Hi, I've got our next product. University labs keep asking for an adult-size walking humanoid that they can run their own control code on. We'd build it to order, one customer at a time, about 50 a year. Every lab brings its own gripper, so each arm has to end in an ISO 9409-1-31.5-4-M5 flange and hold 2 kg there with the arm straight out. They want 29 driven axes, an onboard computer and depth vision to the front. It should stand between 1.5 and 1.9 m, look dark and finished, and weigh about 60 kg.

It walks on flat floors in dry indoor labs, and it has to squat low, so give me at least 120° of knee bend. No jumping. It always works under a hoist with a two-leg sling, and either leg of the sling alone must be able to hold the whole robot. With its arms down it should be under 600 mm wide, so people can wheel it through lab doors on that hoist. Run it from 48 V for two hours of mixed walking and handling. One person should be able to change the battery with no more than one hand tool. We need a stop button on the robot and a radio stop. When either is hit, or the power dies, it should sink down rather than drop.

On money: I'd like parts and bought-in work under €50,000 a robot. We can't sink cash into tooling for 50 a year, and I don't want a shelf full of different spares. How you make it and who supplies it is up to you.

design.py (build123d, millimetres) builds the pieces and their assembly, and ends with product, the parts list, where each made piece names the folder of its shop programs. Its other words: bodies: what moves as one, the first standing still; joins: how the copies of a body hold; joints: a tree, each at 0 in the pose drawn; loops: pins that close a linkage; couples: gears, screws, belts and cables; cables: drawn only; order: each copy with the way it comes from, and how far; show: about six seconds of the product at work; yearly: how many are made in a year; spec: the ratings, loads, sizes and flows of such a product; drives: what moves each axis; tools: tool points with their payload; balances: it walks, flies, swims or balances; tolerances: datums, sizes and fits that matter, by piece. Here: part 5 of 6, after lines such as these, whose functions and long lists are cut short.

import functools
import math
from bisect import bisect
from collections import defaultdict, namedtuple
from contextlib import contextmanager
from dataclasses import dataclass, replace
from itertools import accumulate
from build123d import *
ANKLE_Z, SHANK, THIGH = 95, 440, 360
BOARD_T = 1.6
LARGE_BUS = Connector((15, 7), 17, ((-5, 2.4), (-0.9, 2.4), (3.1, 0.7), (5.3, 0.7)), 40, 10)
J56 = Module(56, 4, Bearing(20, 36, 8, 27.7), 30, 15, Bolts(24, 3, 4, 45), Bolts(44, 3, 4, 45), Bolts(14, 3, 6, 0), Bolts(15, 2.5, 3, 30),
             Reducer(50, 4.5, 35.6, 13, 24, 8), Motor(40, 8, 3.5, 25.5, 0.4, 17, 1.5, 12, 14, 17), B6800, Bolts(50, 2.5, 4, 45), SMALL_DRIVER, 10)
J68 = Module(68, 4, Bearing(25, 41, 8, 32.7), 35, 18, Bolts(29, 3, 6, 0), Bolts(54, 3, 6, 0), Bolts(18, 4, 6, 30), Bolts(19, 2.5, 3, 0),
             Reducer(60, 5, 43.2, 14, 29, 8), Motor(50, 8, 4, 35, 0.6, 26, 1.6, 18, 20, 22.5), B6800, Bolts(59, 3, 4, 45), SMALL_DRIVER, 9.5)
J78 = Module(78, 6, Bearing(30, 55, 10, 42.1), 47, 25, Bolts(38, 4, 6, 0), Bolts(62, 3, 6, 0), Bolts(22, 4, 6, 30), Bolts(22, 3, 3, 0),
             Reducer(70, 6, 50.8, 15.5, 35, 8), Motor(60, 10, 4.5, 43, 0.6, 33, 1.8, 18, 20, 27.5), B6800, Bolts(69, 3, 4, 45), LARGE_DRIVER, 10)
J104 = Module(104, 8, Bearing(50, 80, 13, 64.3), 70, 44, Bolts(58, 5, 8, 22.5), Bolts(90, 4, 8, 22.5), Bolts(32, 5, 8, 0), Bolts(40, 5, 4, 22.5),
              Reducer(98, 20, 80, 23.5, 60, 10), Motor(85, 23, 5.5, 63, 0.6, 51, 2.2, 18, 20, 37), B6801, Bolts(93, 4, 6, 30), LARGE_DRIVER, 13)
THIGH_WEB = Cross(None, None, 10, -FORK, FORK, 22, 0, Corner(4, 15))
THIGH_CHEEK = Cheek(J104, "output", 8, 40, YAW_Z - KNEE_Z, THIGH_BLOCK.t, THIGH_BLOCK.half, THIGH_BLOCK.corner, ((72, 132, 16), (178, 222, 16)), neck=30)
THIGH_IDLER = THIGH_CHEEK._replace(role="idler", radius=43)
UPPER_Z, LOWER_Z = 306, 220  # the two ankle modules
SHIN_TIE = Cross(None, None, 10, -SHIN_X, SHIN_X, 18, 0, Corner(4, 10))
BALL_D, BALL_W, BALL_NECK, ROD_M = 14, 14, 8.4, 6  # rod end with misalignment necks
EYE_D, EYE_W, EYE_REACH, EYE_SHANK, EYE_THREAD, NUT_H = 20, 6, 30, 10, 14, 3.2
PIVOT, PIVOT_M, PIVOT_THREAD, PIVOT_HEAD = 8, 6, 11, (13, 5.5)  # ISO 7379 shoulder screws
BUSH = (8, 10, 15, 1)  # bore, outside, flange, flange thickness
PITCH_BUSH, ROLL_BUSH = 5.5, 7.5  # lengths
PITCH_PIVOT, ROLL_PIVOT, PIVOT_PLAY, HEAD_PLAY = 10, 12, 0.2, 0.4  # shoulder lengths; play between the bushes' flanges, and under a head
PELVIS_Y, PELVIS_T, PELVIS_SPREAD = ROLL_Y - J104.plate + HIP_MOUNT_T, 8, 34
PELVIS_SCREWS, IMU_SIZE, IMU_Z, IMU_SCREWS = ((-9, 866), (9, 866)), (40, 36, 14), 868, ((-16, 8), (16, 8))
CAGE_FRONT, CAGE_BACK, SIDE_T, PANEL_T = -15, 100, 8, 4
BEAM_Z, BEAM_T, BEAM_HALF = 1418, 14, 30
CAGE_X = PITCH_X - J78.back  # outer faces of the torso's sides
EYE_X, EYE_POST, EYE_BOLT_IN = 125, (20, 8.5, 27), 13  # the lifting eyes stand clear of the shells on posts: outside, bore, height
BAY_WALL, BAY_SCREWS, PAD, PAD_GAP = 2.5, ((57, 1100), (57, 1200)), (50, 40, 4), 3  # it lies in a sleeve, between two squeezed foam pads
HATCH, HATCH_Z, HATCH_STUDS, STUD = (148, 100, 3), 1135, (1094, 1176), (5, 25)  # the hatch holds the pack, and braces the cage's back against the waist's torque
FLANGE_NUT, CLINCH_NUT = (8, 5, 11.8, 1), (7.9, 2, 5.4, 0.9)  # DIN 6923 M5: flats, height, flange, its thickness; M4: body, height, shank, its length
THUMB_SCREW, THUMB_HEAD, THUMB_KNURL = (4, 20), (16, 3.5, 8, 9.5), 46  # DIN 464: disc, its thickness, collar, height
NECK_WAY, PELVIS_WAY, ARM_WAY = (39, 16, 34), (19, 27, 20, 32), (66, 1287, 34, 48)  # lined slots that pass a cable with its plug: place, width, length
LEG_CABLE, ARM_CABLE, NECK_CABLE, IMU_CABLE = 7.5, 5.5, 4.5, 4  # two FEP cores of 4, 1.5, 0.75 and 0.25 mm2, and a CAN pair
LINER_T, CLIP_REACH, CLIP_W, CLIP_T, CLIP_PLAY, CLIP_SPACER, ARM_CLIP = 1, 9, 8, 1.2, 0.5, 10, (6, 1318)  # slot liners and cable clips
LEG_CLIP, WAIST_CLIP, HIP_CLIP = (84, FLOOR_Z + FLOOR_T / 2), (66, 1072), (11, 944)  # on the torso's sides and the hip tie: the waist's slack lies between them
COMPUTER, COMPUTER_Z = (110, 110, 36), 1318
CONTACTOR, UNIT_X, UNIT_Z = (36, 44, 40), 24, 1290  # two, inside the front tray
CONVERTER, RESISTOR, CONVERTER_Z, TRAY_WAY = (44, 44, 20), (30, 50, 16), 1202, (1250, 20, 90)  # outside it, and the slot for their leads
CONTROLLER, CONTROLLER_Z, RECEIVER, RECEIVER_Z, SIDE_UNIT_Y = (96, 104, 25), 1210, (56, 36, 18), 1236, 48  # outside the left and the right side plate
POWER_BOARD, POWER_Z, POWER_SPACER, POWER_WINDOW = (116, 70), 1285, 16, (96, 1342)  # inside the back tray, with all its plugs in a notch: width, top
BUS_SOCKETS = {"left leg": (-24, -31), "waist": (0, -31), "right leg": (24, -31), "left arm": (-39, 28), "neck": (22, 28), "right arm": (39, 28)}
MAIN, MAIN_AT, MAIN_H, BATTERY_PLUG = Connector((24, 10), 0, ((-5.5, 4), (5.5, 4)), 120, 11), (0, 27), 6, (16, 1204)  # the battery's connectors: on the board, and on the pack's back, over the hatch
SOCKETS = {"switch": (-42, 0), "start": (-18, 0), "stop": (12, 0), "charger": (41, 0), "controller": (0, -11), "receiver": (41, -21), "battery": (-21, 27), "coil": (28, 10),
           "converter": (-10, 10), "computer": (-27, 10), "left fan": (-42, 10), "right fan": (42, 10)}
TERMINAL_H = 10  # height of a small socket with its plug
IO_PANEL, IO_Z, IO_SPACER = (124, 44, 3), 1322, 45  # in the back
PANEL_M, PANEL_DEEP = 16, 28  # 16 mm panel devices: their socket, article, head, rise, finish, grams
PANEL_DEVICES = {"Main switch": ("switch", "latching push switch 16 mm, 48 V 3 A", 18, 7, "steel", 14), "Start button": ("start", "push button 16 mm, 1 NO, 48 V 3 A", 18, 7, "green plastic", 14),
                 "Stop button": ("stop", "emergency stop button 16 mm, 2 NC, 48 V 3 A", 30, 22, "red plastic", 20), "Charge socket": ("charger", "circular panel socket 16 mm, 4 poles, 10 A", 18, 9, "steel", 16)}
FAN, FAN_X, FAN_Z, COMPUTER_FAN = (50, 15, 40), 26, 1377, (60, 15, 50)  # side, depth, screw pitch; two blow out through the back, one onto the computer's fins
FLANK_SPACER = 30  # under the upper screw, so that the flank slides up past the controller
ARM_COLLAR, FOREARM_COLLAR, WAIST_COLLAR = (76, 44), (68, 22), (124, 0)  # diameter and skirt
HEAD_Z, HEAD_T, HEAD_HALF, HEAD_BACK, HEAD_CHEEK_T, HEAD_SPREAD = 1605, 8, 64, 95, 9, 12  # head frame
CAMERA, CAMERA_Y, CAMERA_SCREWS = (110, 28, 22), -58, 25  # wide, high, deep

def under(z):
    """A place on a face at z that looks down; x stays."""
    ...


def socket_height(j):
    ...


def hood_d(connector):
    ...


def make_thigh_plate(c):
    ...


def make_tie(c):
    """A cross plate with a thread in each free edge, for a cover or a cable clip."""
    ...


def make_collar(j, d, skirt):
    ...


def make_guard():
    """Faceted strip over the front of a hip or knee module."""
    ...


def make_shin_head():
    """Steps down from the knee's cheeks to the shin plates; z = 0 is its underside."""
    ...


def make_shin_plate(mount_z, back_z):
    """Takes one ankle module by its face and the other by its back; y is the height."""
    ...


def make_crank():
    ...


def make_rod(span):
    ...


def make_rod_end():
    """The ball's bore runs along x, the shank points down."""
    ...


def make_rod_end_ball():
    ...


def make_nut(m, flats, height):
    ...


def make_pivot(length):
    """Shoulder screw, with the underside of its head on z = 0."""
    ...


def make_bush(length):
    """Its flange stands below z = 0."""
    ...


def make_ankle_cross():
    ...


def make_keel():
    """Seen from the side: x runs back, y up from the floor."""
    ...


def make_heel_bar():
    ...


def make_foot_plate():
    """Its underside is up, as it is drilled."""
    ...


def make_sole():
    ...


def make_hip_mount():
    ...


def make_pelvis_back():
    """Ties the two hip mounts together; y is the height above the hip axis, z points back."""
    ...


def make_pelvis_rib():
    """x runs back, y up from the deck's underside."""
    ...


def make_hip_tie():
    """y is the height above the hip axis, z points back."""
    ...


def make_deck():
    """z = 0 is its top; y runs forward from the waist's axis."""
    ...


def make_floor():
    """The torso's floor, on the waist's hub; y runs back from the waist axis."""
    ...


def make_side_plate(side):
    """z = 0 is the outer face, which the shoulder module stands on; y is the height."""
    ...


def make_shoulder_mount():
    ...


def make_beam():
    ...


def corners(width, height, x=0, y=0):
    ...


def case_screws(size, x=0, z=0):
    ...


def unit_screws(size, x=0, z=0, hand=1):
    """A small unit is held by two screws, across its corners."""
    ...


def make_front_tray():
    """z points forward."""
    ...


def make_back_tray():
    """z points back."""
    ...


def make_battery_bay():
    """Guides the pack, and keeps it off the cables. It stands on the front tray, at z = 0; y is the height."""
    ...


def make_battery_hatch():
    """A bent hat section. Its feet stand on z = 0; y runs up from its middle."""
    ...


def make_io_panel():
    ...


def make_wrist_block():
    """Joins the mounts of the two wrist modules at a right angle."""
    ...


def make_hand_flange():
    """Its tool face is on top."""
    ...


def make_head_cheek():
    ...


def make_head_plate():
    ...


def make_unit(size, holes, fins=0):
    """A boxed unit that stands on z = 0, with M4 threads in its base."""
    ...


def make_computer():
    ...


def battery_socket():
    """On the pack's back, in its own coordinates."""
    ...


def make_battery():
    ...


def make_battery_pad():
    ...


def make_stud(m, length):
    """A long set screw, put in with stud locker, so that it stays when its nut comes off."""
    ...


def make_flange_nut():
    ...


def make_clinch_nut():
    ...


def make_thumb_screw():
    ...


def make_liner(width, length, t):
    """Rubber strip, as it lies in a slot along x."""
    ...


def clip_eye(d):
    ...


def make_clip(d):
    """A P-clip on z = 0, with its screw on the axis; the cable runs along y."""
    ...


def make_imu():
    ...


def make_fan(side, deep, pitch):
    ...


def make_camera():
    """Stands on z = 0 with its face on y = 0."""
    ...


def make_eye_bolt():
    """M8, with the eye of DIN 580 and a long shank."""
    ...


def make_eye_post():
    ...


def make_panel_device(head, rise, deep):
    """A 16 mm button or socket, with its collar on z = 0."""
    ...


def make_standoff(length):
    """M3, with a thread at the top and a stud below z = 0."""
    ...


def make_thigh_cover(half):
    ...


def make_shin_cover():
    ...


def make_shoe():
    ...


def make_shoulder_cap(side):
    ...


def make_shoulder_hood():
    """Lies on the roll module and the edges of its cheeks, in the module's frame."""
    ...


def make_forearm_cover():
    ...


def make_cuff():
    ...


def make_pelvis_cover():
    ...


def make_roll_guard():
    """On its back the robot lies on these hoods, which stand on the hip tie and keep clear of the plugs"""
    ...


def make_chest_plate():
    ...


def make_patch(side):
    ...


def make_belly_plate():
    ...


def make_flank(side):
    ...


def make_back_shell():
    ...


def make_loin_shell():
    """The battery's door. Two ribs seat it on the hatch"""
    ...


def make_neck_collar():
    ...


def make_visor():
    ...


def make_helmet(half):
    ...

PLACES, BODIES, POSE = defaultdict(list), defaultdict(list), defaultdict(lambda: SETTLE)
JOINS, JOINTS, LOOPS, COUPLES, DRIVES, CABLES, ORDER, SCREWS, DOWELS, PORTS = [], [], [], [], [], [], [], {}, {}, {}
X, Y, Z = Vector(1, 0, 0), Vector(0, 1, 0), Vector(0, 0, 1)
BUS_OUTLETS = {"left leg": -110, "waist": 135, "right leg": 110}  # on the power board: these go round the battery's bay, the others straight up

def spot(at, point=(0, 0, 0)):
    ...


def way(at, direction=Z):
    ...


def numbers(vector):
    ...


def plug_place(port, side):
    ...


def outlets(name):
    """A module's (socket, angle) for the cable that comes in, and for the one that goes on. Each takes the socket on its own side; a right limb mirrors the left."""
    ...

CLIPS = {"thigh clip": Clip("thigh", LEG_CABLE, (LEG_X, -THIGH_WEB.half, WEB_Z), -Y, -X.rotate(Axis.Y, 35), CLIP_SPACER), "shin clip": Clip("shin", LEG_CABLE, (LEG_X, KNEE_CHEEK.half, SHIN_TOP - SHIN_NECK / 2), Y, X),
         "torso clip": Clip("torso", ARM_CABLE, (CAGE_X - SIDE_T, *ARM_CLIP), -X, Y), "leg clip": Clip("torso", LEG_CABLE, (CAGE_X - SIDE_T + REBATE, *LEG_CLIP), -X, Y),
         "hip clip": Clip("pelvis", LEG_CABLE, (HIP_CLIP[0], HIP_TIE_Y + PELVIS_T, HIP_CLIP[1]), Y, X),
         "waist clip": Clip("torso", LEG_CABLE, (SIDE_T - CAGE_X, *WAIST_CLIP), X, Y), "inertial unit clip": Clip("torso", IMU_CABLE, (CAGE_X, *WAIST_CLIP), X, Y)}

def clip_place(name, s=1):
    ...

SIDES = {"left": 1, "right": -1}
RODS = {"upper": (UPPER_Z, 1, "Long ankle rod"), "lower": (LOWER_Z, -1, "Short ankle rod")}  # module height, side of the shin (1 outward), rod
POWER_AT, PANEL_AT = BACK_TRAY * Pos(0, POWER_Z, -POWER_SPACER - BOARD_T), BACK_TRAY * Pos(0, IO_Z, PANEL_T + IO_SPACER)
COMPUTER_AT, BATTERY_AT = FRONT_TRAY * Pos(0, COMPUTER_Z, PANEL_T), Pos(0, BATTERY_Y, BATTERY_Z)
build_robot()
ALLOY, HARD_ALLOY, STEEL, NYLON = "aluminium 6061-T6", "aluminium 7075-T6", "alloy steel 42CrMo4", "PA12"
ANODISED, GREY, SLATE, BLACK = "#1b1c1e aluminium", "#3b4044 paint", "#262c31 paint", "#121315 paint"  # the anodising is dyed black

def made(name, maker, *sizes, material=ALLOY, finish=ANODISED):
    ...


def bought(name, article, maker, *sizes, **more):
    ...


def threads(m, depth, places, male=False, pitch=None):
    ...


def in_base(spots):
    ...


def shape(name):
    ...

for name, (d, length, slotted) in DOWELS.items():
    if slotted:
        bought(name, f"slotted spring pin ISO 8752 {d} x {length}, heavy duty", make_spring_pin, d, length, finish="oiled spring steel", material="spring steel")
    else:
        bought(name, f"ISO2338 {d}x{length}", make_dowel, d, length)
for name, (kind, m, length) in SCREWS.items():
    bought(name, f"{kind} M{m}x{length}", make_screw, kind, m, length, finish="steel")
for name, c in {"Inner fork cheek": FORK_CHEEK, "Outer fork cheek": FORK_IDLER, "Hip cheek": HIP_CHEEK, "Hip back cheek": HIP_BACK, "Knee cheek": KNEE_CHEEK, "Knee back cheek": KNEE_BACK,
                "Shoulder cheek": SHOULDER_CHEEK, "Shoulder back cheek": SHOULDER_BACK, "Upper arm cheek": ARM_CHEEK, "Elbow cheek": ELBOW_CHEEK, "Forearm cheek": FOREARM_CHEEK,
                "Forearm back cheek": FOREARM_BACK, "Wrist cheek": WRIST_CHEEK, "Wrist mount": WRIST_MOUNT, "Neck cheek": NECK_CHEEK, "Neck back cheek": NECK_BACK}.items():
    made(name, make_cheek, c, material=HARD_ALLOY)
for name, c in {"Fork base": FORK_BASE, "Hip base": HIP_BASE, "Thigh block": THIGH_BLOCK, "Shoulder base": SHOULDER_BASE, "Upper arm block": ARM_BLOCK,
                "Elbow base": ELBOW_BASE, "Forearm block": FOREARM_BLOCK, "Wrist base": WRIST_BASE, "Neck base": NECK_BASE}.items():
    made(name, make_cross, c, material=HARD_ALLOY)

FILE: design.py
made("Thigh web", make_tie, THIGH_WEB, material=HARD_ALLOY)
made("Shin tie", make_tie, SHIN_TIE, material=HARD_ALLOY)
made("Inner thigh plate", make_thigh_plate, THIGH_CHEEK, material=HARD_ALLOY)
made("Outer thigh plate", make_thigh_plate, THIGH_IDLER, material=HARD_ALLOY)
made("Outer shin plate", make_shin_plate, UPPER_Z, LOWER_Z, material=HARD_ALLOY)
made("Inner shin plate", make_shin_plate, LOWER_Z, UPPER_Z, material=HARD_ALLOY)
for name, maker in {"Shin head": make_shin_head, "Ankle crank": make_crank, "Foot keel": make_keel, "Hip mount": make_hip_mount, "Pelvis deck": make_deck,
                    "Wrist block": make_wrist_block, "Hand flange": make_hand_flange}.items():
    made(name, maker, material=HARD_ALLOY)
for name, maker in {"Foot plate": make_foot_plate, "Pelvis back": make_pelvis_back, "Pelvis rib": make_pelvis_rib, "Hip tie": make_hip_tie, "Torso floor": make_floor, "Shoulder mount": make_shoulder_mount,
                    "Shoulder beam": make_beam, "Front tray": make_front_tray, "Back tray": make_back_tray, "Head cheek": make_head_cheek, "Head plate": make_head_plate}.items():
    made(name, maker)

made("Arm collar", make_collar, J68, *ARM_COLLAR)
made("Forearm collar", make_collar, J56, *FOREARM_COLLAR)
made("Waist collar", make_collar, J104, *WAIST_COLLAR)
made("Eye post", make_eye_post)
made("Joint guard", make_guard, material="aluminium 5052-H32")
made("Switch panel", make_io_panel)
made("Battery hatch", make_battery_hatch, material="aluminium 5052-H32")
made("Battery bay", make_battery_bay, material=NYLON, finish="grey plastic")
made("Ankle cross", make_ankle_cross, material=STEEL, finish="blackened steel")
made("Heel bar", make_heel_bar, material=STEEL, finish="blackened steel")
made("Sole", make_sole, material="rubber", finish="black rubber")
for z, _, name in RODS.values():
    made(name, make_rod, z - ANKLE_Z, material=STEEL, finish="blackened steel")

for name, maker, finish in (("Shin cover", make_shin_cover, GREY), ("Shoe", make_shoe, SLATE), ("Forearm cover", make_forearm_cover, GREY), ("Cuff", make_cuff, GREY), ("Pelvis cover", make_pelvis_cover, BLACK),
                            ("Chest plate", make_chest_plate, SLATE), ("Belly plate", make_belly_plate, SLATE), ("Back shell", make_back_shell, SLATE), ("Loin shell", make_loin_shell, SLATE),
                            ("Shoulder hood", make_shoulder_hood, GREY), ("Hip roll guard", make_roll_guard, BLACK), ("Neck collar", make_neck_collar, BLACK), ("Visor", make_visor, BLACK)):
    made(name, maker, material=NYLON, finish=finish)
for half in ("front", "rear"):
    made(f"Thigh cover {half}", make_thigh_cover, half, material=NYLON, finish=GREY)
    made(f"Helmet {half}", make_helmet, half, material=NYLON, finish=BLACK)
for side, s in SIDES.items():
    made(f"{side.title()} torso side", make_side_plate, s)
    made(f"{side.title()} shoulder cap", make_shoulder_cap, s, material=NYLON, finish=GREY)
    made(f"{side.title()} flank", make_flank, s, material=NYLON, finish=BLACK)
    made(f"{side.title()} chest patch", make_patch, s, material=NYLON, finish=BLACK)

ROD_END = f"rod end M{ROD_M} female, PTFE lined, with misalignment necks"
bought("Rod end", ROD_END, make_rod_end, finish="steel", material="steel", threads=threads(ROD_M, EYE_THREAD, [under(-EYE_REACH)]))
bought("Rod end ball", ROD_END, make_rod_end_ball, finish="steel", material="steel")
bought(f"Thin nut M{ROD_M}", f"ISO4035 M{ROD_M}", make_nut, ROD_M, 10, NUT_H)
for length in (PITCH_PIVOT, ROLL_PIVOT):
    bought(f"Shoulder screw {PIVOT}x{length}", f"shoulder screw ISO 7379 {PIVOT} x {length}", make_pivot, length, finish="blackened steel", material="steel", threads=threads(PIVOT_M, PIVOT_THREAD, [Pos(0, 0, -length)], True))
for length in (PITCH_BUSH, ROLL_BUSH):
    bought(f"Flanged bush {BUSH[0]}x{length}", f"flanged bush, PTFE lined, {BUSH[0]} x {BUSH[1]} x {length}", make_bush, length, finish="bronze", material="phosphor bronze")
bought("Eye bolt", f"lifting eye bolt M8 x {EYE_POST[2] + EYE_BOLT_IN}, long shank, 140 kg", make_eye_bolt, finish="zinc steel", material="steel", threads=threads(8, EYE_POST[2] + EYE_BOLT_IN, [Pos()], True))
bought("Battery", "lithium-ion battery pack 48 V 15 Ah, 60 A, 120 A for 10 s, in a metal case, with grip, socket, protection board, fuse and thermistor", make_battery, finish="black plastic", grams=3600)
for name, article, size, holes, fins, grams in (("Motion controller", "real-time controller 12 V 15 W, 7 CAN ports", CONTROLLER, case_screws(CONTROLLER), 8, 380), ("Stop receiver", "radio emergency stop receiver 12 V 1 W, relay output that opens when the link is lost, in a set with its hand transmitter", RECEIVER, unit_screws(RECEIVER), 0, 45),
                                                ("Contactor", "DC contactor 60 V 100 A, coil 12 V", CONTACTOR, unit_screws(CONTACTOR, hand=-1), 0, 140), ("Converter", "DC-DC converter 48 V to 12 V 120 W", CONVERTER, unit_screws(CONVERTER), 4, 85),
                                                ("Brake contactor", "DC changeover contactor 60 V 100 A, break before make, coil 12 V", CONTACTOR, unit_screws(CONTACTOR, hand=-1), 0, 160),
                                                ("Brake resistor", "aluminium-clad braking resistor 0.15 ohm 50 W, 1250 J in 5 s", RESISTOR, unit_screws(RESISTOR), 3, 40)):
    bought(name, article, make_unit, size, holes, fins, finish="dark grey paint", grams=grams, threads=threads(4, 8, in_base(holes)))
bought("Computer", "embedded AI computer 12 V 60 W, with heat sink", make_computer, finish="dark grey paint", grams=620,
       threads=threads(4, 8, in_base(case_screws(COMPUTER))) + threads(3, 8, [Pos(x, y, COMPUTER[2]) for x, y in corners(COMPUTER_FAN[2], COMPUTER_FAN[2])]))
bought("Battery pad", f"self-adhesive foam pad {PAD[2]} mm", make_battery_pad, finish="black foam", material="foam")
bought("Hatch stud", "ISO4026 M{}x{}".format(*STUD), make_stud, *STUD)
bought("Flange nut M5", "serrated flange nut M5, class 8, zinc plated, DIN 6923", make_flange_nut, finish="zinc steel", material="steel", threads=threads(STUD[0], FLANGE_NUT[1], [under(0)]))
bought("Clinch nut M4", "CLINCH M4", make_clinch_nut)
bought("Thumb screw", "knurled thumb screw M4 x 20, with collar, head 16 x 9.5, with nylon patch", make_thumb_screw, finish="stainless steel", material="stainless steel 303", threads=threads(*THUMB_SCREW, [Pos()], True))
for name, slot, t in (("Neck", NECK_WAY, BEAM_T), ("Pelvis", PELVIS_WAY, PELVIS_T), ("Arm", ARM_WAY, SIDE_T), ("Tray", TRAY_WAY, PANEL_T)):
    bought(f"{name} slot liner", f"self-adhesive rubber strip {t} x {LINER_T}, cut to length", make_liner, *slot[-2:], t, finish="black rubber", material="rubber EPDM")
for d in (IMU_CABLE, ARM_CABLE, LEG_CABLE):
    bought(f"Cable clip {d}", f"nylon P-clip for cable {d}, hole M3", make_clip, d, finish="black plastic", material="PA6")
bought("Inertial unit", "inertial measuring unit, 9 axes, 9 to 60 V, CAN", make_imu, finish=ANODISED, grams=30)
bought("Fan", "axial fan 50 x 50 x 15, 12 V 1.5 W, 21 m3/h", make_fan, *FAN, finish="black plastic", grams=25)
bought("Computer fan", "axial fan 60 x 60 x 15, 12 V 2 W, 28 m3/h", make_fan, *COMPUTER_FAN, finish="black plastic", grams=35)
bought("Depth camera", "stereo depth camera, 95 baseline, USB 5 V 3 W", make_camera, finish="#1b1c1f plastic", grams=105, threads=threads(3, 6, in_base([(s * CAMERA_SCREWS, CAMERA[2] / 2) for s in SIDES.values()])))
for name, (_, article, head, rise, finish, grams) in PANEL_DEVICES.items():
    bought(name, article, make_panel_device, head, rise, PANEL_DEEP, finish=finish, grams=grams, threads=threads(PANEL_M, 12, [Pos()], True, 1))
bought("Panel nut M16", "panel nut M16 x 1", make_nut, PANEL_M, 19, 3, finish="steel", material="brass C360", threads=threads(PANEL_M, 3, [Pos(0, 0, 3)], pitch=1))
for length in (POWER_SPACER, FLANK_SPACER, IO_SPACER):
    bought(f"Standoff M3x{length}", f"hexagon standoff M3 x {length}, male and female", make_standoff, length, finish="brass", material="brass C360",
           threads=threads(3, PANEL_T, [Pos()], True) + threads(3, min(length - 1, 7), [Pos(0, 0, length)]))


# ---- Cables. A stop is a clip's name, or (link, x, y, z) on the left side; a terminal is (link, point, the way the cable leaves it)
# Between plugs and clips they hang free, with the slack that their joints take up; each stop is listed on the nearest link
def cable(d, start, stops, end, s=1, side="", finish="black rubber"):
    clipped = {k: way(clip_place(stop, s), Y) for k, stop in enumerate(stops) if stop in CLIPS}
    stops = [(CLIPS[stop].link, *spot(clip_place(stop), clip_eye(d))) if stop in CLIPS else stop for stop in stops]
    links = [link if link in ("pelvis", "torso", "neck", "head") else f"{side} {link}" for link, *_ in stops]
    points = [spot(POSE[start[0]], start[1]), *[spot(POSE[link], (s * x, y, z)) for link, (_, x, y, z) in zip(links, stops)], spot(POSE[end[0]], end[1])]
    runs = [b - a for a, b in zip(points, points[1:])]
    ways = [way(POSE[start[0]], start[2]), *[(a * (b.length / a.length) + b * (a.length / b.length)).normalized() for a, b in zip(runs, runs[1:])], -way(POSE[end[0]], end[2])]
    for k, run in clipped.items():
        ways[k + 1] = way(POSE[links[k]], run if run.Z < 0 else -run)
    CABLES.append({"d": d, "finish": finish, "through": [[link, numbers(point), numbers(heading)] for link, point, heading in zip([start[0], *links, end[0]], points, ways)]})


def at_plug(name, onward):
    """Where a module's cable comes in, or the next one goes on."""
    port, (side, angle) = PORTS[name], outlets(name)[onward]
    return from_hood(port.case, plug_place(port, side), port.j.driver.bus, angle)


def from_hood(link, plug_at, connector, angle):
    at = plug_at * Rot(0, 0, -angle)
    return link, spot(at, (0, hood_d(connector) / 2, connector.hood / 2)), way(at, Y)


def at_bus(name):
    x, y = BUS_SOCKETS[name]
    return from_hood("torso", POWER_AT * Pos(x, y, BOARD_T + socket_height(J78)), LARGE_BUS, BUS_OUTLETS.get(name, 0))


def at_main(plug_at, x):
    return "torso", spot(plug_at, (x, 0, MAIN.hood / 2)) + Z * MAIN.size[1] / 2, Z


def at_socket(name, leaving=Y):
    return "torso", spot(POWER_AT, (*SOCKETS[name], BOARD_T + TERMINAL_H)), leaving


def in_torso(x, y, z, leaving):
    return "torso", Vector(x, y, z), leaving


# Each limb is a chain of separate cables from plug to plug, all of one gauge: the stops on the way to each module
LIMB_ROUTES = {
    "leg": (LEG_CABLE, {
        "hip roll": (("torso", 54, 93, 1232), ("torso", 56, 94, 1181), "leg clip", ("torso", 78, 101, 1016), ("torso", 113, 139, 998), ("pelvis", 99, 184, 1001), ("pelvis", 45, 195, 990),
                     "hip clip", ("pelvis", 30, 188, 921), ("pelvis", 50, 190, 911)),
        "hip pitch": (("pelvis", 146, 190, 912), ("pelvis", 179, 154, 903), ("pelvis", 174, 108, 928), ("hip fork", 147, 53, 981), ("hip", 157, -2, 943)),
        "hip yaw": (("hip", 159, -31, 896), ("hip", 183, -26, 844), ("hip", 201, 20, 818), ("thigh", 182, 51, 814), ("thigh", 150, 66, 816), ("thigh", 116, 70, 801), ("thigh", 109, 56, 732)),
        "knee": (("thigh", 104, -26, 713), "thigh clip", ("thigh", 79, -37, 677), ("thigh", 76, -38, 626), ("thigh", 85, -44, 597), ("thigh", 106, -53, 575), ("thigh", 155, -46, 581),
                 ("thigh", 173, -23, 611), ("thigh", 171, 28, 612), ("shin", 161, 41, 578)),
        "upper ankle": (("shin", 156, 41, 514), ("shin", 147, 48, 508), ("shin", 135, 51, 502), ("shin", 113, 44, 485), "shin clip", ("shin", 80, 39, 393), ("shin", 57, 29, 345)),
        "lower ankle": (("shin", 49, -17, 286), ("shin", 58, -30, 269), ("shin", 84, -40, 264), ("shin", 90, -41, 265), ("shin", 114, -39, 267), ("shin", 137, -26, 251)),
    }),
    "arm": (ARM_CABLE, {
        "shoulder pitch": (("torso", 44, 88, 1349),),
        "shoulder roll": (("torso", 57, 15, 1364), "torso clip", ("torso", 56, 31, 1275), ("torso", 63, 65, 1277), ("torso", 90, 98, 1300), ("torso", 94, 126, 1342),
                          ("torso", 108, 108, 1378), ("torso", 135, 92, 1373), ("shoulder", 161, 89, 1364)),
        "arm twist": (("shoulder", 216, 107, 1325), ("upper arm", 214, 118, 1318), ("upper arm", 190, 135, 1292), ("upper arm", 177, 104, 1279), ("upper arm", 182, 74, 1283)),
        "elbow": (("upper arm", 220, 55, 1281), ("upper arm", 237, 54, 1255), ("upper arm", 247, 35, 1210), ("elbow fork", 226, -12, 1186), ("elbow fork", 180, -24, 1186),
                  ("forearm", 150, 0, 1168)),
        "forearm twist": (("forearm", 140, 83, 1124), ("forearm", 141, 76, 1100), ("forearm", 152, 63, 1089)),
        "wrist pitch": (("forearm", 175, 88, 1081), ("forearm", 138, 105, 1060), ("forearm", 119, 103, 1011), ("wrist", 139, 80, 988)),
        "wrist roll": (("wrist", 146, -13, 976), ("wrist", 151, 10, 937), ("wrist", 160, 67, 944), ("wrist", 169, 80, 937)),
    }),
}
TRUNK_ROUTES = {
    "waist": (LEG_CABLE, ("torso", -31, 88, 1237), ("torso", -52, 69, 1234), ("torso", -57, 27, 1213), ("torso", -57, 47, 1134), "waist clip", ("torso", -47, 95, 1028), ("torso", -21, 147, 1007),
              ("pelvis", -12, 168, 965), ("pelvis", -17, 142, 922), ("pelvis", -17, 94, 920), ("pelvis", -14, 66, 928)),
    "neck yaw": (NECK_CABLE, ("torso", -22, 86, 1352)),
    "neck pitch": (NECK_CABLE, ("torso", 20, 68, 1370), ("torso", 15, 87, 1405), ("torso", 4, 86, 1426), ("torso", 6, 82, 1443), ("neck", 7, 51, 1482), ("neck", -14, 69, 1515),
                   ("neck", -37, 74, 1550)),
    "battery plus": (6, ("torso", 15, 120, 1233), ("torso", 14, 110, 1243), ("torso", 15, 66, 1243), ("torso", 20, 27, 1237)),
    "switched plus": (6, ("torso", 25, 0, 1329), ("torso", 8, 0, 1336), ("torso", -9, 0, 1329)),
    "brake plus": (4, ("torso", -32, -25, 1236)),
    "brake minus": (4, ("torso", -16, -16, 1249), ("torso", -15, 24, 1263), ("torso", -15, 46, 1318), ("torso", -16, 75, 1339)),
    "second coil": (3, ("torso", 0, 41, 1304)),
    "bus plus": (6, ("torso", -16, 29, 1348), ("torso", -1, 72, 1349)),
    "battery minus": (6, ("torso", 8, 118, 1233), ("torso", 8, 110, 1240), ("torso", 5, 71, 1250), ("torso", -9, 45, 1291), ("torso", -7, 53, 1337), ("torso", -6, 78, 1342)),
    "battery": (4, ("torso", 23, 124, 1254), ("torso", 23, 113, 1305)),
    "coil": (3, ("torso", -34, 68, 1328), ("torso", -32, 109, 1324)),
    "converter": (5, ("torso", 35, -17, 1250), ("torso", 34, 24, 1263), ("torso", 16, 56, 1315), ("torso", 15, 85, 1341), ("torso", 13, 112, 1329), ("torso", 11, 114, 1308)),
    "computer": (4, ("torso", 27, 41, 1339), ("torso", 34, 97, 1338), ("torso", 31, 114, 1313)),
    "computer fan": (3, ("torso", 70, -57, 1318)),
    "camera": (4, ("torso", 0, -18, 1397), ("torso", -1, 1, 1414), ("torso", 2, 7, 1440), ("torso", 7, 5, 1465), ("neck", -11, 8, 1510), ("neck", -10, 5, 1565), ("head", -10, 16, 1600),
               ("head", -10, 2, 1625)),
    "controller": (6, ("torso", 64, 124, 1256), ("torso", 22, 130, 1268)),
    "network": (4, ("torso", 69, 57, 1295), ("torso", 41, 51, 1320), ("torso", 13, 20, 1345)),
    "inertial unit": (IMU_CABLE, "inertial unit clip", ("torso", 68, 83, 1025), ("torso", 28, 125, 1022), ("pelvis", 8, 166, 992), ("pelvis", 8, 146, 935)),
    "receiver": (3, ("torso", -76, 106, 1245), ("torso", -54, 114, 1259)),
    "switch": (3,),
    "start": (3,),
    "stop": (3,),
    "charger": (4,),
    "left fan": (3,),
    "right fan": (3,),
}

for side, s in SIDES.items():
    for limb, (d, routes) in LIMB_ROUTES.items():
        starts = [at_bus(f"{side} {limb}"), *[at_plug(f"{side} {name}", True) for name in list(routes)[:-1]]]
        for start, (name, stops) in zip(starts, routes.items()):
            cable(d, start, stops, at_plug(f"{side} {name}", False), s, side)

MAIN_PLUG_AT, PACK_PLUG_AT, STUD_Y = POWER_AT * Pos(*MAIN_AT, BOARD_T + MAIN_H), BATTERY_AT * battery_socket(), CAGE_FRONT + 15
DEVICE_Y, TRAY_BACK, TRAY_FRONT = CAGE_BACK + PANEL_T + IO_SPACER + IO_PANEL[2] - PANEL_DEEP, CAGE_BACK + PANEL_T, CAGE_FRONT - PANEL_T
CONTROLLER_TOP, CONTROLLER_BOTTOM = (CONTROLLER_Z + up * CONTROLLER[1] / 2 for up in (1, -1))
UNIT_TOP, UNIT_BOTTOM = (UNIT_Z + up * CONTACTOR[1] / 2 for up in (1, -1))
COIL_Y, RESISTOR_Y, RESISTOR_TOP = CAGE_FRONT + CONTACTOR[2], TRAY_FRONT - RESISTOR[2] / 2, CONVERTER_Z + RESISTOR[1] / 2
SLANT = (Y + Z).normalized()
HARNESS = {
    "waist": (at_bus("waist"), at_plug("waist", False)),
    "neck yaw": (at_bus("neck"), at_plug("neck yaw", False)),
    "neck pitch": (at_plug("neck yaw", True), at_plug("neck pitch", False)),
    "battery plus": (at_main(PACK_PLUG_AT, 0), in_torso(UNIT_X, STUD_Y, UNIT_BOTTOM, -Z)),
    "switched plus": (in_torso(UNIT_X + 8, STUD_Y, UNIT_TOP, Z), in_torso(8 - UNIT_X, STUD_Y, UNIT_TOP, Z)),
    "bus plus": (in_torso(-8 - UNIT_X, STUD_Y, UNIT_TOP, Z), at_main(MAIN_PLUG_AT, MAIN.pins[0][0])),
    "brake plus": (in_torso(-8 - UNIT_X, STUD_Y, UNIT_BOTTOM, -Z), in_torso(-8 - UNIT_X, RESISTOR_Y, RESISTOR_TOP, Z)),
    "brake minus": (in_torso(8 - UNIT_X, RESISTOR_Y, RESISTOR_TOP, Z), at_main(MAIN_PLUG_AT, MAIN.size[0] / 2 - 1.5)),
    "battery minus": (at_main(PACK_PLUG_AT, -8), at_main(MAIN_PLUG_AT, MAIN.pins[1][0])),
    "battery": (at_main(PACK_PLUG_AT, 8), at_socket("battery")),
    "coil": (in_torso(-UNIT_X - 8, COIL_Y, UNIT_Z + 14, Y), at_socket("coil")),
    "second coil": (in_torso(8 - UNIT_X, COIL_Y, UNIT_Z + 14, Y), in_torso(UNIT_X - 8, COIL_Y, UNIT_Z + 14, Y)),
    "converter": (in_torso(UNIT_X + 10, TRAY_FRONT - CONVERTER[2] / 2, CONVERTER_Z + CONVERTER[1] / 2, Z), at_socket("converter")),
    "computer": (in_torso(20, TRAY_FRONT, 1345, Y), at_socket("computer")),
    "computer fan": (in_torso(COMPUTER_FAN[0] / 2, TRAY_FRONT - COMPUTER[2] - COMPUTER_FAN[1] / 2, COMPUTER_Z, X), in_torso(COMPUTER[0] / 2, TRAY_FRONT - 9, COMPUTER_Z, X)),
    "camera": (in_torso(0, TRAY_FRONT - 9, COMPUTER_Z + COMPUTER[1] / 2, Z), ("head", Vector(-10, CAMERA_Y + CAMERA[2], HEAD_Z + HEAD_T + CAMERA[1] / 2), Y)),
    "controller": (in_torso(CAGE_X + 12, SIDE_UNIT_Y + CONTROLLER[0] / 2, CONTROLLER_TOP - 10, Y), at_socket("controller")),
    "network": (in_torso(CAGE_X + 14, SIDE_UNIT_Y + 8, CONTROLLER_TOP, Z), in_torso(6, TRAY_FRONT, 1350, Y)),
    "inertial unit": (in_torso(CAGE_X + 9, WAIST_CLIP[0] + CLIP_REACH, CONTROLLER_BOTTOM, -Z), ("pelvis", Vector(6, PELVIS_Y + PELVIS_T + 8, IMU_Z + IMU_SIZE[1] / 2), Z)),
    "receiver": (in_torso(-CAGE_X - RECEIVER[2] / 2, SIDE_UNIT_Y + RECEIVER[0] / 2, RECEIVER_Z, Y), at_socket("receiver")),
    **{name: (in_torso(-SOCKETS[name][0], DEVICE_Y, IO_Z, -Y), at_socket(name, SLANT)) for name, *_ in PANEL_DEVICES.values()},
    **{f"{side} fan": (in_torso(s * (FAN_X + 16), TRAY_BACK + FAN[1] / 2, FAN_Z - FAN[0] / 2, -Z), at_socket(f"{side} fan", SLANT)) for side, s in SIDES.items()},
}
for name, (start, end) in HARNESS.items():
    d, *stops = TRUNK_ROUTES[name]
    cable(d, start, stops, end, finish="red rubber" if name.endswith("plus") else "black rubber")


def from_the_pelvis(joints):
    """The joints in the order of the tree."""
    ordered, reached = [], ["pelvis"]
    for link in reached:
        ordered += [joint for joint in joints if joint["on"] == link]
        reached += [joint["moves"] for joint in joints if joint["on"] == link]
    return ordered


def both(joint, angle):
    return {f"{side} {joint}": angle for side in SIDES}


def squat(depth):
    return {**both("hip pitch", depth), **both("knee", 2 * depth), **both("ankle pitch", -depth)}


def arms(pitch, roll, twist, elbow, turn_, wrist, tilt):
    return {name: angle for joint, angle in zip(("shoulder pitch", "shoulder roll", "arm twist", "elbow", "forearm twist", "wrist pitch", "wrist roll"), (pitch, roll, twist, elbow, turn_, wrist, tilt)) for name in both(joint, angle)}


def stride(swing, stance):
    return {f"{swing} hip pitch": 50, f"{swing} knee": 75, f"{swing} ankle pitch": -20, f"{swing} hip roll": 6, f"{swing} hip yaw": 12, f"{swing} ankle roll": -6, f"{swing} shoulder pitch": -25, f"{swing} elbow": 25,
            **{f"{stance} {joint}": 0 for joint in ("hip pitch", "knee", "ankle pitch", "hip roll", "hip yaw", "ankle roll")}, f"{stance} shoulder pitch": 35, f"{stance} elbow": 70}


SHOW = [
    {"move": {**arms(10, 10, 0, 30, 0, 0, 0), **stride("left", "right"), "waist": 10}, "seconds": 1},
    {"move": {**stride("right", "left"), "waist": -10}, "seconds": 1},
    {"move": {**both("hip roll", 0), **both("hip yaw", 0), **both("ankle roll", 0), **squat(30), **arms(45, 12, -10, 55, 60, 25, 0), "waist": 0, "neck pitch": 15}, "seconds": 1.2},
    {"move": {**squat(0), **arms(30, 15, -10, 85, 60, -20, 20), "waist": 40, "neck pitch": 0, "neck yaw": 35}, "seconds": 1.2},
    {"move": {**arms(0, 8, 0, 10, 0, 0, 0), "right shoulder pitch": 60, "right shoulder roll": 70, "right arm twist": -45, "right elbow": 90, "right wrist roll": -30, "waist": 0, "neck yaw": -25, "neck pitch": -10}, "seconds": 1.2},
    {"move": {**arms(0, 0, 0, 0, 0, 0, 0), "neck yaw": 0, "neck pitch": 0}, "seconds": 1},
]

if __name__ == "__main__":
    assembly = Compound(children=[
        *[at * shape("Motor housing 56") for at in PLACES["Motor housing 56"]],  # Motor housing 56
        *[at * shape("Gear housing 56") for at in PLACES["Gear housing 56"]],  # Gear housing 56
        *[at * shape("Rear plate 56") for at in PLACES["Rear plate 56"]],  # Rear plate 56
        *[at * shape("Cap 56") for at in PLACES["Cap 56"]],  # Cap 56
        *[at * shape("Rotor shaft 56") for at in PLACES["Rotor shaft 56"]],  # Rotor shaft 56
        *[at * shape("Output hub 56") for at in PLACES["Output hub 56"]],  # Output hub 56
        *[at * shape("Stator 56") for at in PLACES["Stator 56"]],  # Stator 56
        *[at * shape("Rotor 56") for at in PLACES["Rotor 56"]],  # Rotor 56
        *[at * shape("Motor plug 56") for at in PLACES["Motor plug 56"]],  # Motor plug 56
        *[at * shape("Crossed roller bearing 20 outer ring") for at in PLACES["Crossed roller bearing 20 outer ring"]],  # Crossed roller bearing 20 outer ring
        *[at * shape("Crossed roller bearing 20 inner ring") for at in PLACES["Crossed roller bearing 20 inner ring"]],  # Crossed roller bearing 20 inner ring
        *[at * shape("Reducer 56-100 circular spline") for at in PLACES["Reducer 56-100 circular spline"]],  # Reducer 56-100 circular spline
        *[at * shape("Reducer 56-100 flexspline") for at in PLACES["Reducer 56-100 flexspline"]],  # Reducer 56-100 flexspline
        *[at * shape("Reducer 56-100 wave generator") for at in PLACES["Reducer 56-100 wave generator"]],  # Reducer 56-100 wave generator
        *[at * shape("Encoder stem 56") for at in PLACES["Encoder stem 56"]],  # Encoder stem 56
        *[at * shape("Bus socket 56") for at in PLACES["Bus socket 56"]],  # Bus socket 56
        *[at * shape("Motor housing 68") for at in PLACES["Motor housing 68"]],  # Motor housing 68
        *[at * shape("Gear housing 68") for at in PLACES["Gear housing 68"]],  # Gear housing 68
        *[at * shape("Rear plate 68") for at in PLACES["Rear plate 68"]],  # Rear plate 68
        *[at * shape("Cap 68") for at in PLACES["Cap 68"]],  # Cap 68
        *[at * shape("Rotor shaft 68") for at in PLACES["Rotor shaft 68"]],  # Rotor shaft 68
        *[at * shape("Output hub 68") for at in PLACES["Output hub 68"]],  # Output hub 68
        *[at * shape("Stator 68") for at in PLACES["Stator 68"]],  # Stator 68
        *[at * shape("Rotor 68") for at in PLACES["Rotor 68"]],  # Rotor 68
        *[at * shape("Motor plug 68") for at in PLACES["Motor plug 68"]],  # Motor plug 68
        *[at * shape("Crossed roller bearing 25 outer ring") for at in PLACES["Crossed roller bearing 25 outer ring"]],  # Crossed roller bearing 25 outer ring
        *[at * shape("Crossed roller bearing 25 inner ring") for at in PLACES["Crossed roller bearing 25 inner ring"]],  # Crossed roller bearing 25 inner ring
        *[at * shape("Reducer 68-100 circular spline") for at in PLACES["Reducer 68-100 circular spline"]],  # Reducer 68-100 circular spline
        *[at * shape("Reducer 68-100 flexspline") for at in PLACES["Reducer 68-100 flexspline"]],  # Reducer 68-100 flexspline
        *[at * shape("Reducer 68-100 wave generator") for at in PLACES["Reducer 68-100 wave generator"]],  # Reducer 68-100 wave generator
        *[at * shape("Encoder stem 68") for at in PLACES["Encoder stem 68"]],  # Encoder stem 68
        *[at * shape("Bus socket 68") for at in PLACES["Bus socket 68"]],  # Bus socket 68
        *[at * shape("Motor housing 78") for at in PLACES["Motor housing 78"]],  # Motor housing 78
        *[at * shape("Gear housing 78") for at in PLACES["Gear housing 78"]],  # Gear housing 78
        *[at * shape("Rear plate 78") for at in PLACES["Rear plate 78"]],  # Rear plate 78
        *[at * shape("Cap 78") for at in PLACES["Cap 78"]],  # Cap 78
        *[at * shape("Rotor shaft 78") for at in PLACES["Rotor shaft 78"]],  # Rotor shaft 78
        *[at * shape("Output hub 78") for at in PLACES["Output hub 78"]],  # Output hub 78
        *[at * shape("Stator 78") for at in PLACES["Stator 78"]],  # Stator 78
        *[at * shape("Rotor 78") for at in PLACES["Rotor 78"]],  # Rotor 78
        *[at * shape("Motor plug 78") for at in PLACES["Motor plug 78"]],  # Motor plug 78
        *[at * shape("Crossed roller bearing 30 outer ring") for at in PLACES["Crossed roller bearing 30 outer ring"]],  # Crossed roller bearing 30 outer ring
        *[at * shape("Crossed roller bearing 30 inner ring") for at in PLACES["Crossed roller bearing 30 inner ring"]],  # Crossed roller bearing 30 inner ring
        *[at * shape("Reducer 78-80 circular spline") for at in PLACES["Reducer 78-80 circular spline"]],  # Reducer 78-80 circular spline
        *[at * shape("Reducer 78-80 flexspline") for at in PLACES["Reducer 78-80 flexspline"]],  # Reducer 78-80 flexspline
        *[at * shape("Reducer 78-80 wave generator") for at in PLACES["Reducer 78-80 wave generator"]],  # Reducer 78-80 wave generator
        *[at * shape("Reducer 78-100 circular spline") for at in PLACES["Reducer 78-100 circular spline"]],  # Reducer 78-100 circular spline
        *[at * shape("Reducer 78-100 flexspline") for at in PLACES["Reducer 78-100 flexspline"]],  # Reducer 78-100 flexspline
        *[at * shape("Reducer 78-100 wave generator") for at in PLACES["Reducer 78-100 wave generator"]],  # Reducer 78-100 wave generator
        *[at * shape("Encoder stem 78") for at in PLACES["Encoder stem 78"]],  # Encoder stem 78
        *[at * shape("Bus socket 78") for at in PLACES["Bus socket 78"]],  # Bus socket 78
        *[at * shape("Motor housing 104") for at in PLACES["Motor housing 104"]],  # Motor housing 104
        *[at * shape("Gear housing 104") for at in PLACES["Gear housing 104"]],  # Gear housing 104
        *[at * shape("Rear plate 104") for at in PLACES["Rear plate 104"]],  # Rear plate 104
        *[at * shape("Cap 104") for at in PLACES["Cap 104"]],  # Cap 104
        *[at * shape("Rotor shaft 104") for at in PLACES["Rotor shaft 104"]],  # Rotor shaft 104
        *[at * shape("Output hub 104") for at in PLACES["Output hub 104"]],  # Output hub 104
        *[at * shape("Stator 104") for at in PLACES["Stator 104"]],  # Stator 104
        *[at * shape("Rotor 104") for at in PLACES["Rotor 104"]],  # Rotor 104
        *[at * shape("Motor plug 104") for at in PLACES["Motor plug 104"]],  # Motor plug 104
        *[at * shape("Crossed roller bearing 50 outer ring") for at in PLACES["Crossed roller bearing 50 outer ring"]],  # Crossed roller bearing 50 outer ring
        *[at * shape("Crossed roller bearing 50 inner ring") for at in PLACES["Crossed roller bearing 50 inner ring"]],  # Crossed roller bearing 50 inner ring
        *[at * shape("Reducer 104-36 ring gear") for at in PLACES["Reducer 104-36 ring gear"]],  # Reducer 104-36 ring gear
        *[at * shape("Reducer 104-36 carrier") for at in PLACES["Reducer 104-36 carrier"]],  # Reducer 104-36 carrier
        *[at * shape("Reducer 104-36 sun") for at in PLACES["Reducer 104-36 sun"]],  # Reducer 104-36 sun
        *[at * shape("Encoder stem 104") for at in PLACES["Encoder stem 104"]],  # Encoder stem 104
        *[at * shape("Bus socket 104") for at in PLACES["Bus socket 104"]],  # Bus socket 104
        *[at * shape("Gear housing 95") for at in PLACES["Gear housing 95"]],  # Gear housing 95
        *[at * shape("Output hub 95") for at in PLACES["Output hub 95"]],  # Output hub 95
        *[at * shape("Hub ring") for at in PLACES["Hub ring"]],  # Hub ring
        *[at * shape("Face seal 56") for at in PLACES["Face seal 56"]],  # Face seal 56
        *[at * shape("Face seal 68") for at in PLACES["Face seal 68"]],  # Face seal 68
        *[at * shape("Face seal 78") for at in PLACES["Face seal 78"]],  # Face seal 78
        *[at * shape("Face seal 104") for at in PLACES["Face seal 104"]],  # Face seal 104
        *[at * shape("Face seal 95") for at in PLACES["Face seal 95"]],  # Face seal 95
        *[at * shape("Dowel 2.5x8") for at in PLACES["Dowel 2.5x8"]],  # Dowel 2.5x8
        *[at * shape("Spring pin 5x12") for at in PLACES["Spring pin 5x12"]],  # Spring pin 5x12
        *[at * shape("Spring pin 3x8") for at in PLACES["Spring pin 3x8"]],  # Spring pin 3x8
        *[at * shape("Dowel 6x12") for at in PLACES["Dowel 6x12"]],  # Dowel 6x12
        *[at * shape("Dowel 3x12") for at in PLACES["Dowel 3x12"]],  # Dowel 3x12
        *[at * shape("Dowel 4x16") for at in PLACES["Dowel 4x16"]],  # Dowel 4x16
        *[at * shape("Dowel 6x14") for at in PLACES["Dowel 6x14"]],  # Dowel 6x14
        *[at * shape("Dowel 4x12") for at in PLACES["Dowel 4x12"]],  # Dowel 4x12
        *[at * shape("Dowel 6x25") for at in PLACES["Dowel 6x25"]],  # Dowel 6x25
        *[at * shape("Spring pin 2.5x6") for at in PLACES["Spring pin 2.5x6"]],  # Spring pin 2.5x6
        *[at * shape("Dowel 3x8") for at in PLACES["Dowel 3x8"]],  # Dowel 3x8
        *[at * shape("Spacer M2x3") for at in PLACES["Spacer M2x3"]],  # Spacer M2x3

        *[at * shape("Spacer M2.5x4") for at in PLACES["Spacer M2.5x4"]],  # Spacer M2.5x4
        *[at * shape("Spacer M2.5x8") for at in PLACES["Spacer M2.5x8"]],  # Spacer M2.5x8
        *[at * shape("Spacer M3x10") for at in PLACES["Spacer M3x10"]],  # Spacer M3x10
        *[at * shape("Bearing 6800 outer ring") for at in PLACES["Bearing 6800 outer ring"]],  # Bearing 6800 outer ring
        *[at * shape("Bearing 6800 inner ring") for at in PLACES["Bearing 6800 inner ring"]],  # Bearing 6800 inner ring
        *[at * shape("Bearing 6801 outer ring") for at in PLACES["Bearing 6801 outer ring"]],  # Bearing 6801 outer ring
        *[at * shape("Bearing 6801 inner ring") for at in PLACES["Bearing 6801 inner ring"]],  # Bearing 6801 inner ring
        *[at * shape("Bearing 6712 outer ring") for at in PLACES["Bearing 6712 outer ring"]],  # Bearing 6712 outer ring
        *[at * shape("Bearing 6712 inner ring") for at in PLACES["Bearing 6712 inner ring"]],  # Bearing 6712 inner ring
        *[at * shape("Bearing F6800 outer ring") for at in PLACES["Bearing F6800 outer ring"]],  # Bearing F6800 outer ring
        *[at * shape("Bearing F6800 inner ring") for at in PLACES["Bearing F6800 inner ring"]],  # Bearing F6800 inner ring
        *[at * shape("Bearing retainer") for at in PLACES["Bearing retainer"]],  # Bearing retainer
        *[at * shape("Stem seal 5") for at in PLACES["Stem seal 5"]],  # Stem seal 5
        *[at * shape("Stem seal 6") for at in PLACES["Stem seal 6"]],  # Stem seal 6
        *[at * shape("Wave washer 6800") for at in PLACES["Wave washer 6800"]],  # Wave washer 6800
        *[at * shape("Wave washer 6801") for at in PLACES["Wave washer 6801"]],  # Wave washer 6801
        *[at * shape("Encoder ring magnet 10") for at in PLACES["Encoder ring magnet 10"]],  # Encoder ring magnet 10
        *[at * shape("Encoder ring magnet 14") for at in PLACES["Encoder ring magnet 14"]],  # Encoder ring magnet 14
        *[at * shape("Encoder magnet") for at in PLACES["Encoder magnet"]],  # Encoder magnet
        *[at * shape("Driver board 40") for at in PLACES["Driver board 40"]],  # Driver board 40
        *[at * shape("Lid 40") for at in PLACES["Lid 40"]],  # Lid 40
        *[at * shape("Board pad 40") for at in PLACES["Board pad 40"]],  # Board pad 40
        *[at * shape("Motor socket 40") for at in PLACES["Motor socket 40"]],  # Motor socket 40
        *[at * shape("Bus plug 40") for at in PLACES["Bus plug 40"]],  # Bus plug 40
        *[at * shape("End plug 40") for at in PLACES["End plug 40"]],  # End plug 40
        *[at * shape("Driver board 54") for at in PLACES["Driver board 54"]],  # Driver board 54
        *[at * shape("Lid 54") for at in PLACES["Lid 54"]],  # Lid 54
        *[at * shape("Board pad 54") for at in PLACES["Board pad 54"]],  # Board pad 54
        *[at * shape("Motor socket 54") for at in PLACES["Motor socket 54"]],  # Motor socket 54
        *[at * shape("Bus plug 54") for at in PLACES["Bus plug 54"]],  # Bus plug 54
        *[at * shape("End plug 54") for at in PLACES["End plug 54"]],  # End plug 54
        PLACES["Main socket"][0] * shape("Main socket"),  # Main socket-1
        PLACES["Main plug"][0] * shape("Main plug"),  # Main plug-1
        PLACES["Battery plug"][0] * shape("Battery plug"),  # Battery plug-1
        PLACES["Power board"][0] * shape("Power board"),  # Power board-1
        *[at * shape("Countersunk screw M2x8") for at in PLACES["Countersunk screw M2x8"]],  # Countersunk screw M2x8
        *[at * shape("Cap screw M5x16") for at in PLACES["Cap screw M5x16"]],  # Cap screw M5x16
        *[at * shape("Countersunk screw M3x40") for at in PLACES["Countersunk screw M3x40"]],  # Countersunk screw M3x40
        *[at * shape("Countersunk screw M4x25") for at in PLACES["Countersunk screw M4x25"]],  # Countersunk screw M4x25
        *[at * shape("Countersunk screw M5x18") for at in PLACES["Countersunk screw M5x18"]],  # Countersunk screw M5x18
        *[at * shape("Cap screw M3x10") for at in PLACES["Cap screw M3x10"]],  # Cap screw M3x10
        *[at * shape("Button screw M3x10") for at in PLACES["Button screw M3x10"]],  # Button screw M3x10
        *[at * shape("Countersunk screw M2x6") for at in PLACES["Countersunk screw M2x6"]],  # Countersunk screw M2x6
        *[at * shape("Cap screw M4x10") for at in PLACES["Cap screw M4x10"]],  # Cap screw M4x10
        *[at * shape("Countersunk screw M2.5x30") for at in PLACES["Countersunk screw M2.5x30"]],  # Countersunk screw M2.5x30
        *[at * shape("Countersunk screw M5x16") for at in PLACES["Countersunk screw M5x16"]],  # Countersunk screw M5x16
        *[at * shape("Countersunk screw M4x12") for at in PLACES["Countersunk screw M4x12"]],  # Countersunk screw M4x12
        *[at * shape("Countersunk screw M3x16") for at in PLACES["Countersunk screw M3x16"]],  # Countersunk screw M3x16
        *[at * shape("Countersunk screw M3x35") for at in PLACES["Countersunk screw M3x35"]],  # Countersunk screw M3x35
        *[at * shape("Button screw M3x8") for at in PLACES["Button screw M3x8"]],  # Button screw M3x8
        *[at * shape("Cap screw M6x20") for at in PLACES["Cap screw M6x20"]],  # Cap screw M6x20
        *[at * shape("Cap screw M6x25") for at in PLACES["Cap screw M6x25"]],  # Cap screw M6x25
        *[at * shape("Countersunk screw M4x50") for at in PLACES["Countersunk screw M4x50"]],  # Countersunk screw M4x50
        *[at * shape("Countersunk screw M4x18") for at in PLACES["Countersunk screw M4x18"]],  # Countersunk screw M4x18
        *[at * shape("Button screw M3x6") for at in PLACES["Button screw M3x6"]],  # Button screw M3x6
        *[at * shape("Countersunk screw M5x14") for at in PLACES["Countersunk screw M5x14"]],  # Countersunk screw M5x14
        *[at * shape("Countersunk screw M4x14") for at in PLACES["Countersunk screw M4x14"]],  # Countersunk screw M4x14
        *[at * shape("Button screw M3x18") for at in PLACES["Button screw M3x18"]],  # Button screw M3x18
        *[at * shape("Countersunk screw M3x20") for at in PLACES["Countersunk screw M3x20"]],  # Countersunk screw M3x20
        *[at * shape("Countersunk screw M5x25") for at in PLACES["Countersunk screw M5x25"]],  # Countersunk screw M5x25
        *[at * shape("Countersunk screw M5x20") for at in PLACES["Countersunk screw M5x20"]],  # Countersunk screw M5x20
        *[at * shape("Countersunk screw M6x20") for at in PLACES["Countersunk screw M6x20"]],  # Countersunk screw M6x20
        *[at * shape("Countersunk screw M6x30") for at in PLACES["Countersunk screw M6x30"]],  # Countersunk screw M6x30
        *[at * shape("Countersunk screw M5x30") for at in PLACES["Countersunk screw M5x30"]],  # Countersunk screw M5x30
        *[at * shape("Countersunk screw M4x20") for at in PLACES["Countersunk screw M4x20"]],  # Countersunk screw M4x20
        *[at * shape("Button screw M5x30") for at in PLACES["Button screw M5x30"]],  # Button screw M5x30
        *[at * shape("Countersunk screw M3x18") for at in PLACES["Countersunk screw M3x18"]],  # Countersunk screw M3x18
        *[at * shape("Countersunk screw M4x16") for at in PLACES["Countersunk screw M4x16"]],  # Countersunk screw M4x16
        *[at * shape("Cap screw M3x8") for at in PLACES["Cap screw M3x8"]],  # Cap screw M3x8
        *[at * shape("Countersunk screw M2.5x25") for at in PLACES["Countersunk screw M2.5x25"]],  # Countersunk screw M2.5x25
        *[at * shape("Cap screw M2x10") for at in PLACES["Cap screw M2x10"]],  # Cap screw M2x10
        *[at * shape("Button screw M2.5x10") for at in PLACES["Button screw M2.5x10"]],  # Button screw M2.5x10
        *[at * shape("Countersunk screw M3x30") for at in PLACES["Countersunk screw M3x30"]],  # Countersunk screw M3x30
        *[at * shape("Countersunk screw M3x12") for at in PLACES["Countersunk screw M3x12"]],  # Countersunk screw M3x12
        *[at * shape("Countersunk screw M4x10") for at in PLACES["Countersunk screw M4x10"]],  # Countersunk screw M4x10
        *[at * shape("Button screw M4x10") for at in PLACES["Button screw M4x10"]],  # Button screw M4x10
        *[at * shape("Button screw M3x20") for at in PLACES["Button screw M3x20"]],  # Button screw M3x20
        *[at * shape("Button screw M4x12") for at in PLACES["Button screw M4x12"]],  # Button screw M4x12
        *[at * shape("Button screw M2.5x14") for at in PLACES["Button screw M2.5x14"]],  # Button screw M2.5x14
        *[at * shape("Countersunk screw M3x8") for at in PLACES["Countersunk screw M3x8"]],  # Countersunk screw M3x8
        *[at * shape("Countersunk screw M3x14") for at in PLACES["Countersunk screw M3x14"]],  # Countersunk screw M3x14
        *[at * shape("Button screw M2.5x18") for at in PLACES["Button screw M2.5x18"]],  # Button screw M2.5x18
        *[at * shape("Countersunk screw M3x10") for at in PLACES["Countersunk screw M3x10"]],  # Countersunk screw M3x10
        *[at * shape("Cap screw M3x12") for at in PLACES["Cap screw M3x12"]],  # Cap screw M3x12
        *[at * shape("Inner fork cheek") for at in PLACES["Inner fork cheek"]],  # Inner fork cheek
        *[at * shape("Outer fork cheek") for at in PLACES["Outer fork cheek"]],  # Outer fork cheek
        *[at * shape("Hip cheek") for at in PLACES["Hip cheek"]],  # Hip cheek
        *[at * shape("Hip back cheek") for at in PLACES["Hip back cheek"]],  # Hip back cheek
        *[at * shape("Knee cheek") for at in PLACES["Knee cheek"]],  # Knee cheek
        *[at * shape("Knee back cheek") for at in PLACES["Knee back cheek"]],  # Knee back cheek
        *[at * shape("Shoulder cheek") for at in PLACES["Shoulder cheek"]],  # Shoulder cheek
        *[at * shape("Shoulder back cheek") for at in PLACES["Shoulder back cheek"]],  # Shoulder back cheek
        *[at * shape("Upper arm cheek") for at in PLACES["Upper arm cheek"]],  # Upper arm cheek
        *[at * shape("Elbow cheek") for at in PLACES["Elbow cheek"]],  # Elbow cheek
        *[at * shape("Forearm cheek") for at in PLACES["Forearm cheek"]],  # Forearm cheek
        *[at * shape("Forearm back cheek") for at in PLACES["Forearm back cheek"]],  # Forearm back cheek
        *[at * shape("Wrist cheek") for at in PLACES["Wrist cheek"]],  # Wrist cheek
        *[at * shape("Wrist mount") for at in PLACES["Wrist mount"]],  # Wrist mount
        PLACES["Neck cheek"][0] * shape("Neck cheek"),  # Neck cheek-1
        PLACES["Neck back cheek"][0] * shape("Neck back cheek"),  # Neck back cheek-1
        *[at * shape("Fork base") for at in PLACES["Fork base"]],  # Fork base
        *[at * shape("Hip base") for at in PLACES["Hip base"]],  # Hip base
        *[at * shape("Thigh block") for at in PLACES["Thigh block"]],  # Thigh block
        *[at * shape("Shoulder base") for at in PLACES["Shoulder base"]],  # Shoulder base
        *[at * shape("Upper arm block") for at in PLACES["Upper arm block"]],  # Upper arm block
        *[at * shape("Elbow base") for at in PLACES["Elbow base"]],  # Elbow base
        *[at * shape("Forearm block") for at in PLACES["Forearm block"]],  # Forearm block
        *[at * shape("Wrist base") for at in PLACES["Wrist base"]],  # Wrist base
        PLACES["Neck base"][0] * shape("Neck base"),  # Neck base-1
        *[at * shape("Thigh web") for at in PLACES["Thigh web"]],  # Thigh web
        *[at * shape("Shin tie") for at in PLACES["Shin tie"]],  # Shin tie
        *[at * shape("Inner thigh plate") for at in PLACES["Inner thigh plate"]],  # Inner thigh plate
        *[at * shape("Outer thigh plate") for at in PLACES["Outer thigh plate"]],  # Outer thigh plate
        *[at * shape("Outer shin plate") for at in PLACES["Outer shin plate"]],  # Outer shin plate
        *[at * shape("Inner shin plate") for at in PLACES["Inner shin plate"]],  # Inner shin plate
        *[at * shape("Shin head") for at in PLACES["Shin head"]],  # Shin head
        *[at * shape("Ankle crank") for at in PLACES["Ankle crank"]],  # Ankle crank
        *[at * shape("Foot keel") for at in PLACES["Foot keel"]],  # Foot keel
        *[at * shape("Hip mount") for at in PLACES["Hip mount"]],  # Hip mount
        PLACES["Pelvis deck"][0] * shape("Pelvis deck"),  # Pelvis deck-1
        *[at * shape("Wrist block") for at in PLACES["Wrist block"]],  # Wrist block
        *[at * shape("Hand flange") for at in PLACES["Hand flange"]],  # Hand flange
        *[at * shape("Foot plate") for at in PLACES["Foot plate"]],  # Foot plate
        PLACES["Pelvis back"][0] * shape("Pelvis back"),  # Pelvis back-1
        PLACES["Pelvis rib"][0] * shape("Pelvis rib"),  # Pelvis rib-1
        PLACES["Hip tie"][0] * shape("Hip tie"),  # Hip tie-1
        PLACES["Torso floor"][0] * shape("Torso floor"),  # Torso floor-1
        *[at * shape("Shoulder mount") for at in PLACES["Shoulder mount"]],  # Shoulder mount
        PLACES["Shoulder beam"][0] * shape("Shoulder beam"),  # Shoulder beam-1
        PLACES["Front tray"][0] * shape("Front tray"),  # Front tray-1
        PLACES["Back tray"][0] * shape("Back tray"),  # Back tray-1
        PLACES["Head cheek"][0] * shape("Head cheek"),  # Head cheek-1
        PLACES["Head plate"][0] * shape("Head plate"),  # Head plate-1
        *[at * shape("Arm collar") for at in PLACES["Arm collar"]],  # Arm collar
        *[at * shape("Forearm collar") for at in PLACES["Forearm collar"]],  # Forearm collar
        PLACES["Waist collar"][0] * shape("Waist collar"),  # Waist collar-1
        *[at * shape("Eye post") for at in PLACES["Eye post"]],  # Eye post
        *[at * shape("Joint guard") for at in PLACES["Joint guard"]],  # Joint guard
        PLACES["Switch panel"][0] * shape("Switch panel"),  # Switch panel-1
        PLACES["Battery hatch"][0] * shape("Battery hatch"),  # Battery hatch-1
        PLACES["Battery bay"][0] * shape("Battery bay"),  # Battery bay-1
        *[at * shape("Ankle cross") for at in PLACES["Ankle cross"]],  # Ankle cross
        *[at * shape("Heel bar") for at in PLACES["Heel bar"]],  # Heel bar
        *[at * shape("Sole") for at in PLACES["Sole"]],  # Sole
        *[at * shape("Long ankle rod") for at in PLACES["Long ankle rod"]],  # Long ankle rod
        *[at * shape("Short ankle rod") for at in PLACES["Short ankle rod"]],  # Short ankle rod
        *[at * shape("Shin cover") for at in PLACES["Shin cover"]],  # Shin cover
        *[at * shape("Shoe") for at in PLACES["Shoe"]],  # Shoe
        *[at * shape("Forearm cover") for at in PLACES["Forearm cover"]],  # Forearm cover
        *[at * shape("Cuff") for at in PLACES["Cuff"]],  # Cuff
        PLACES["Pelvis cover"][0] * shape("Pelvis cover"),  # Pelvis cover-1
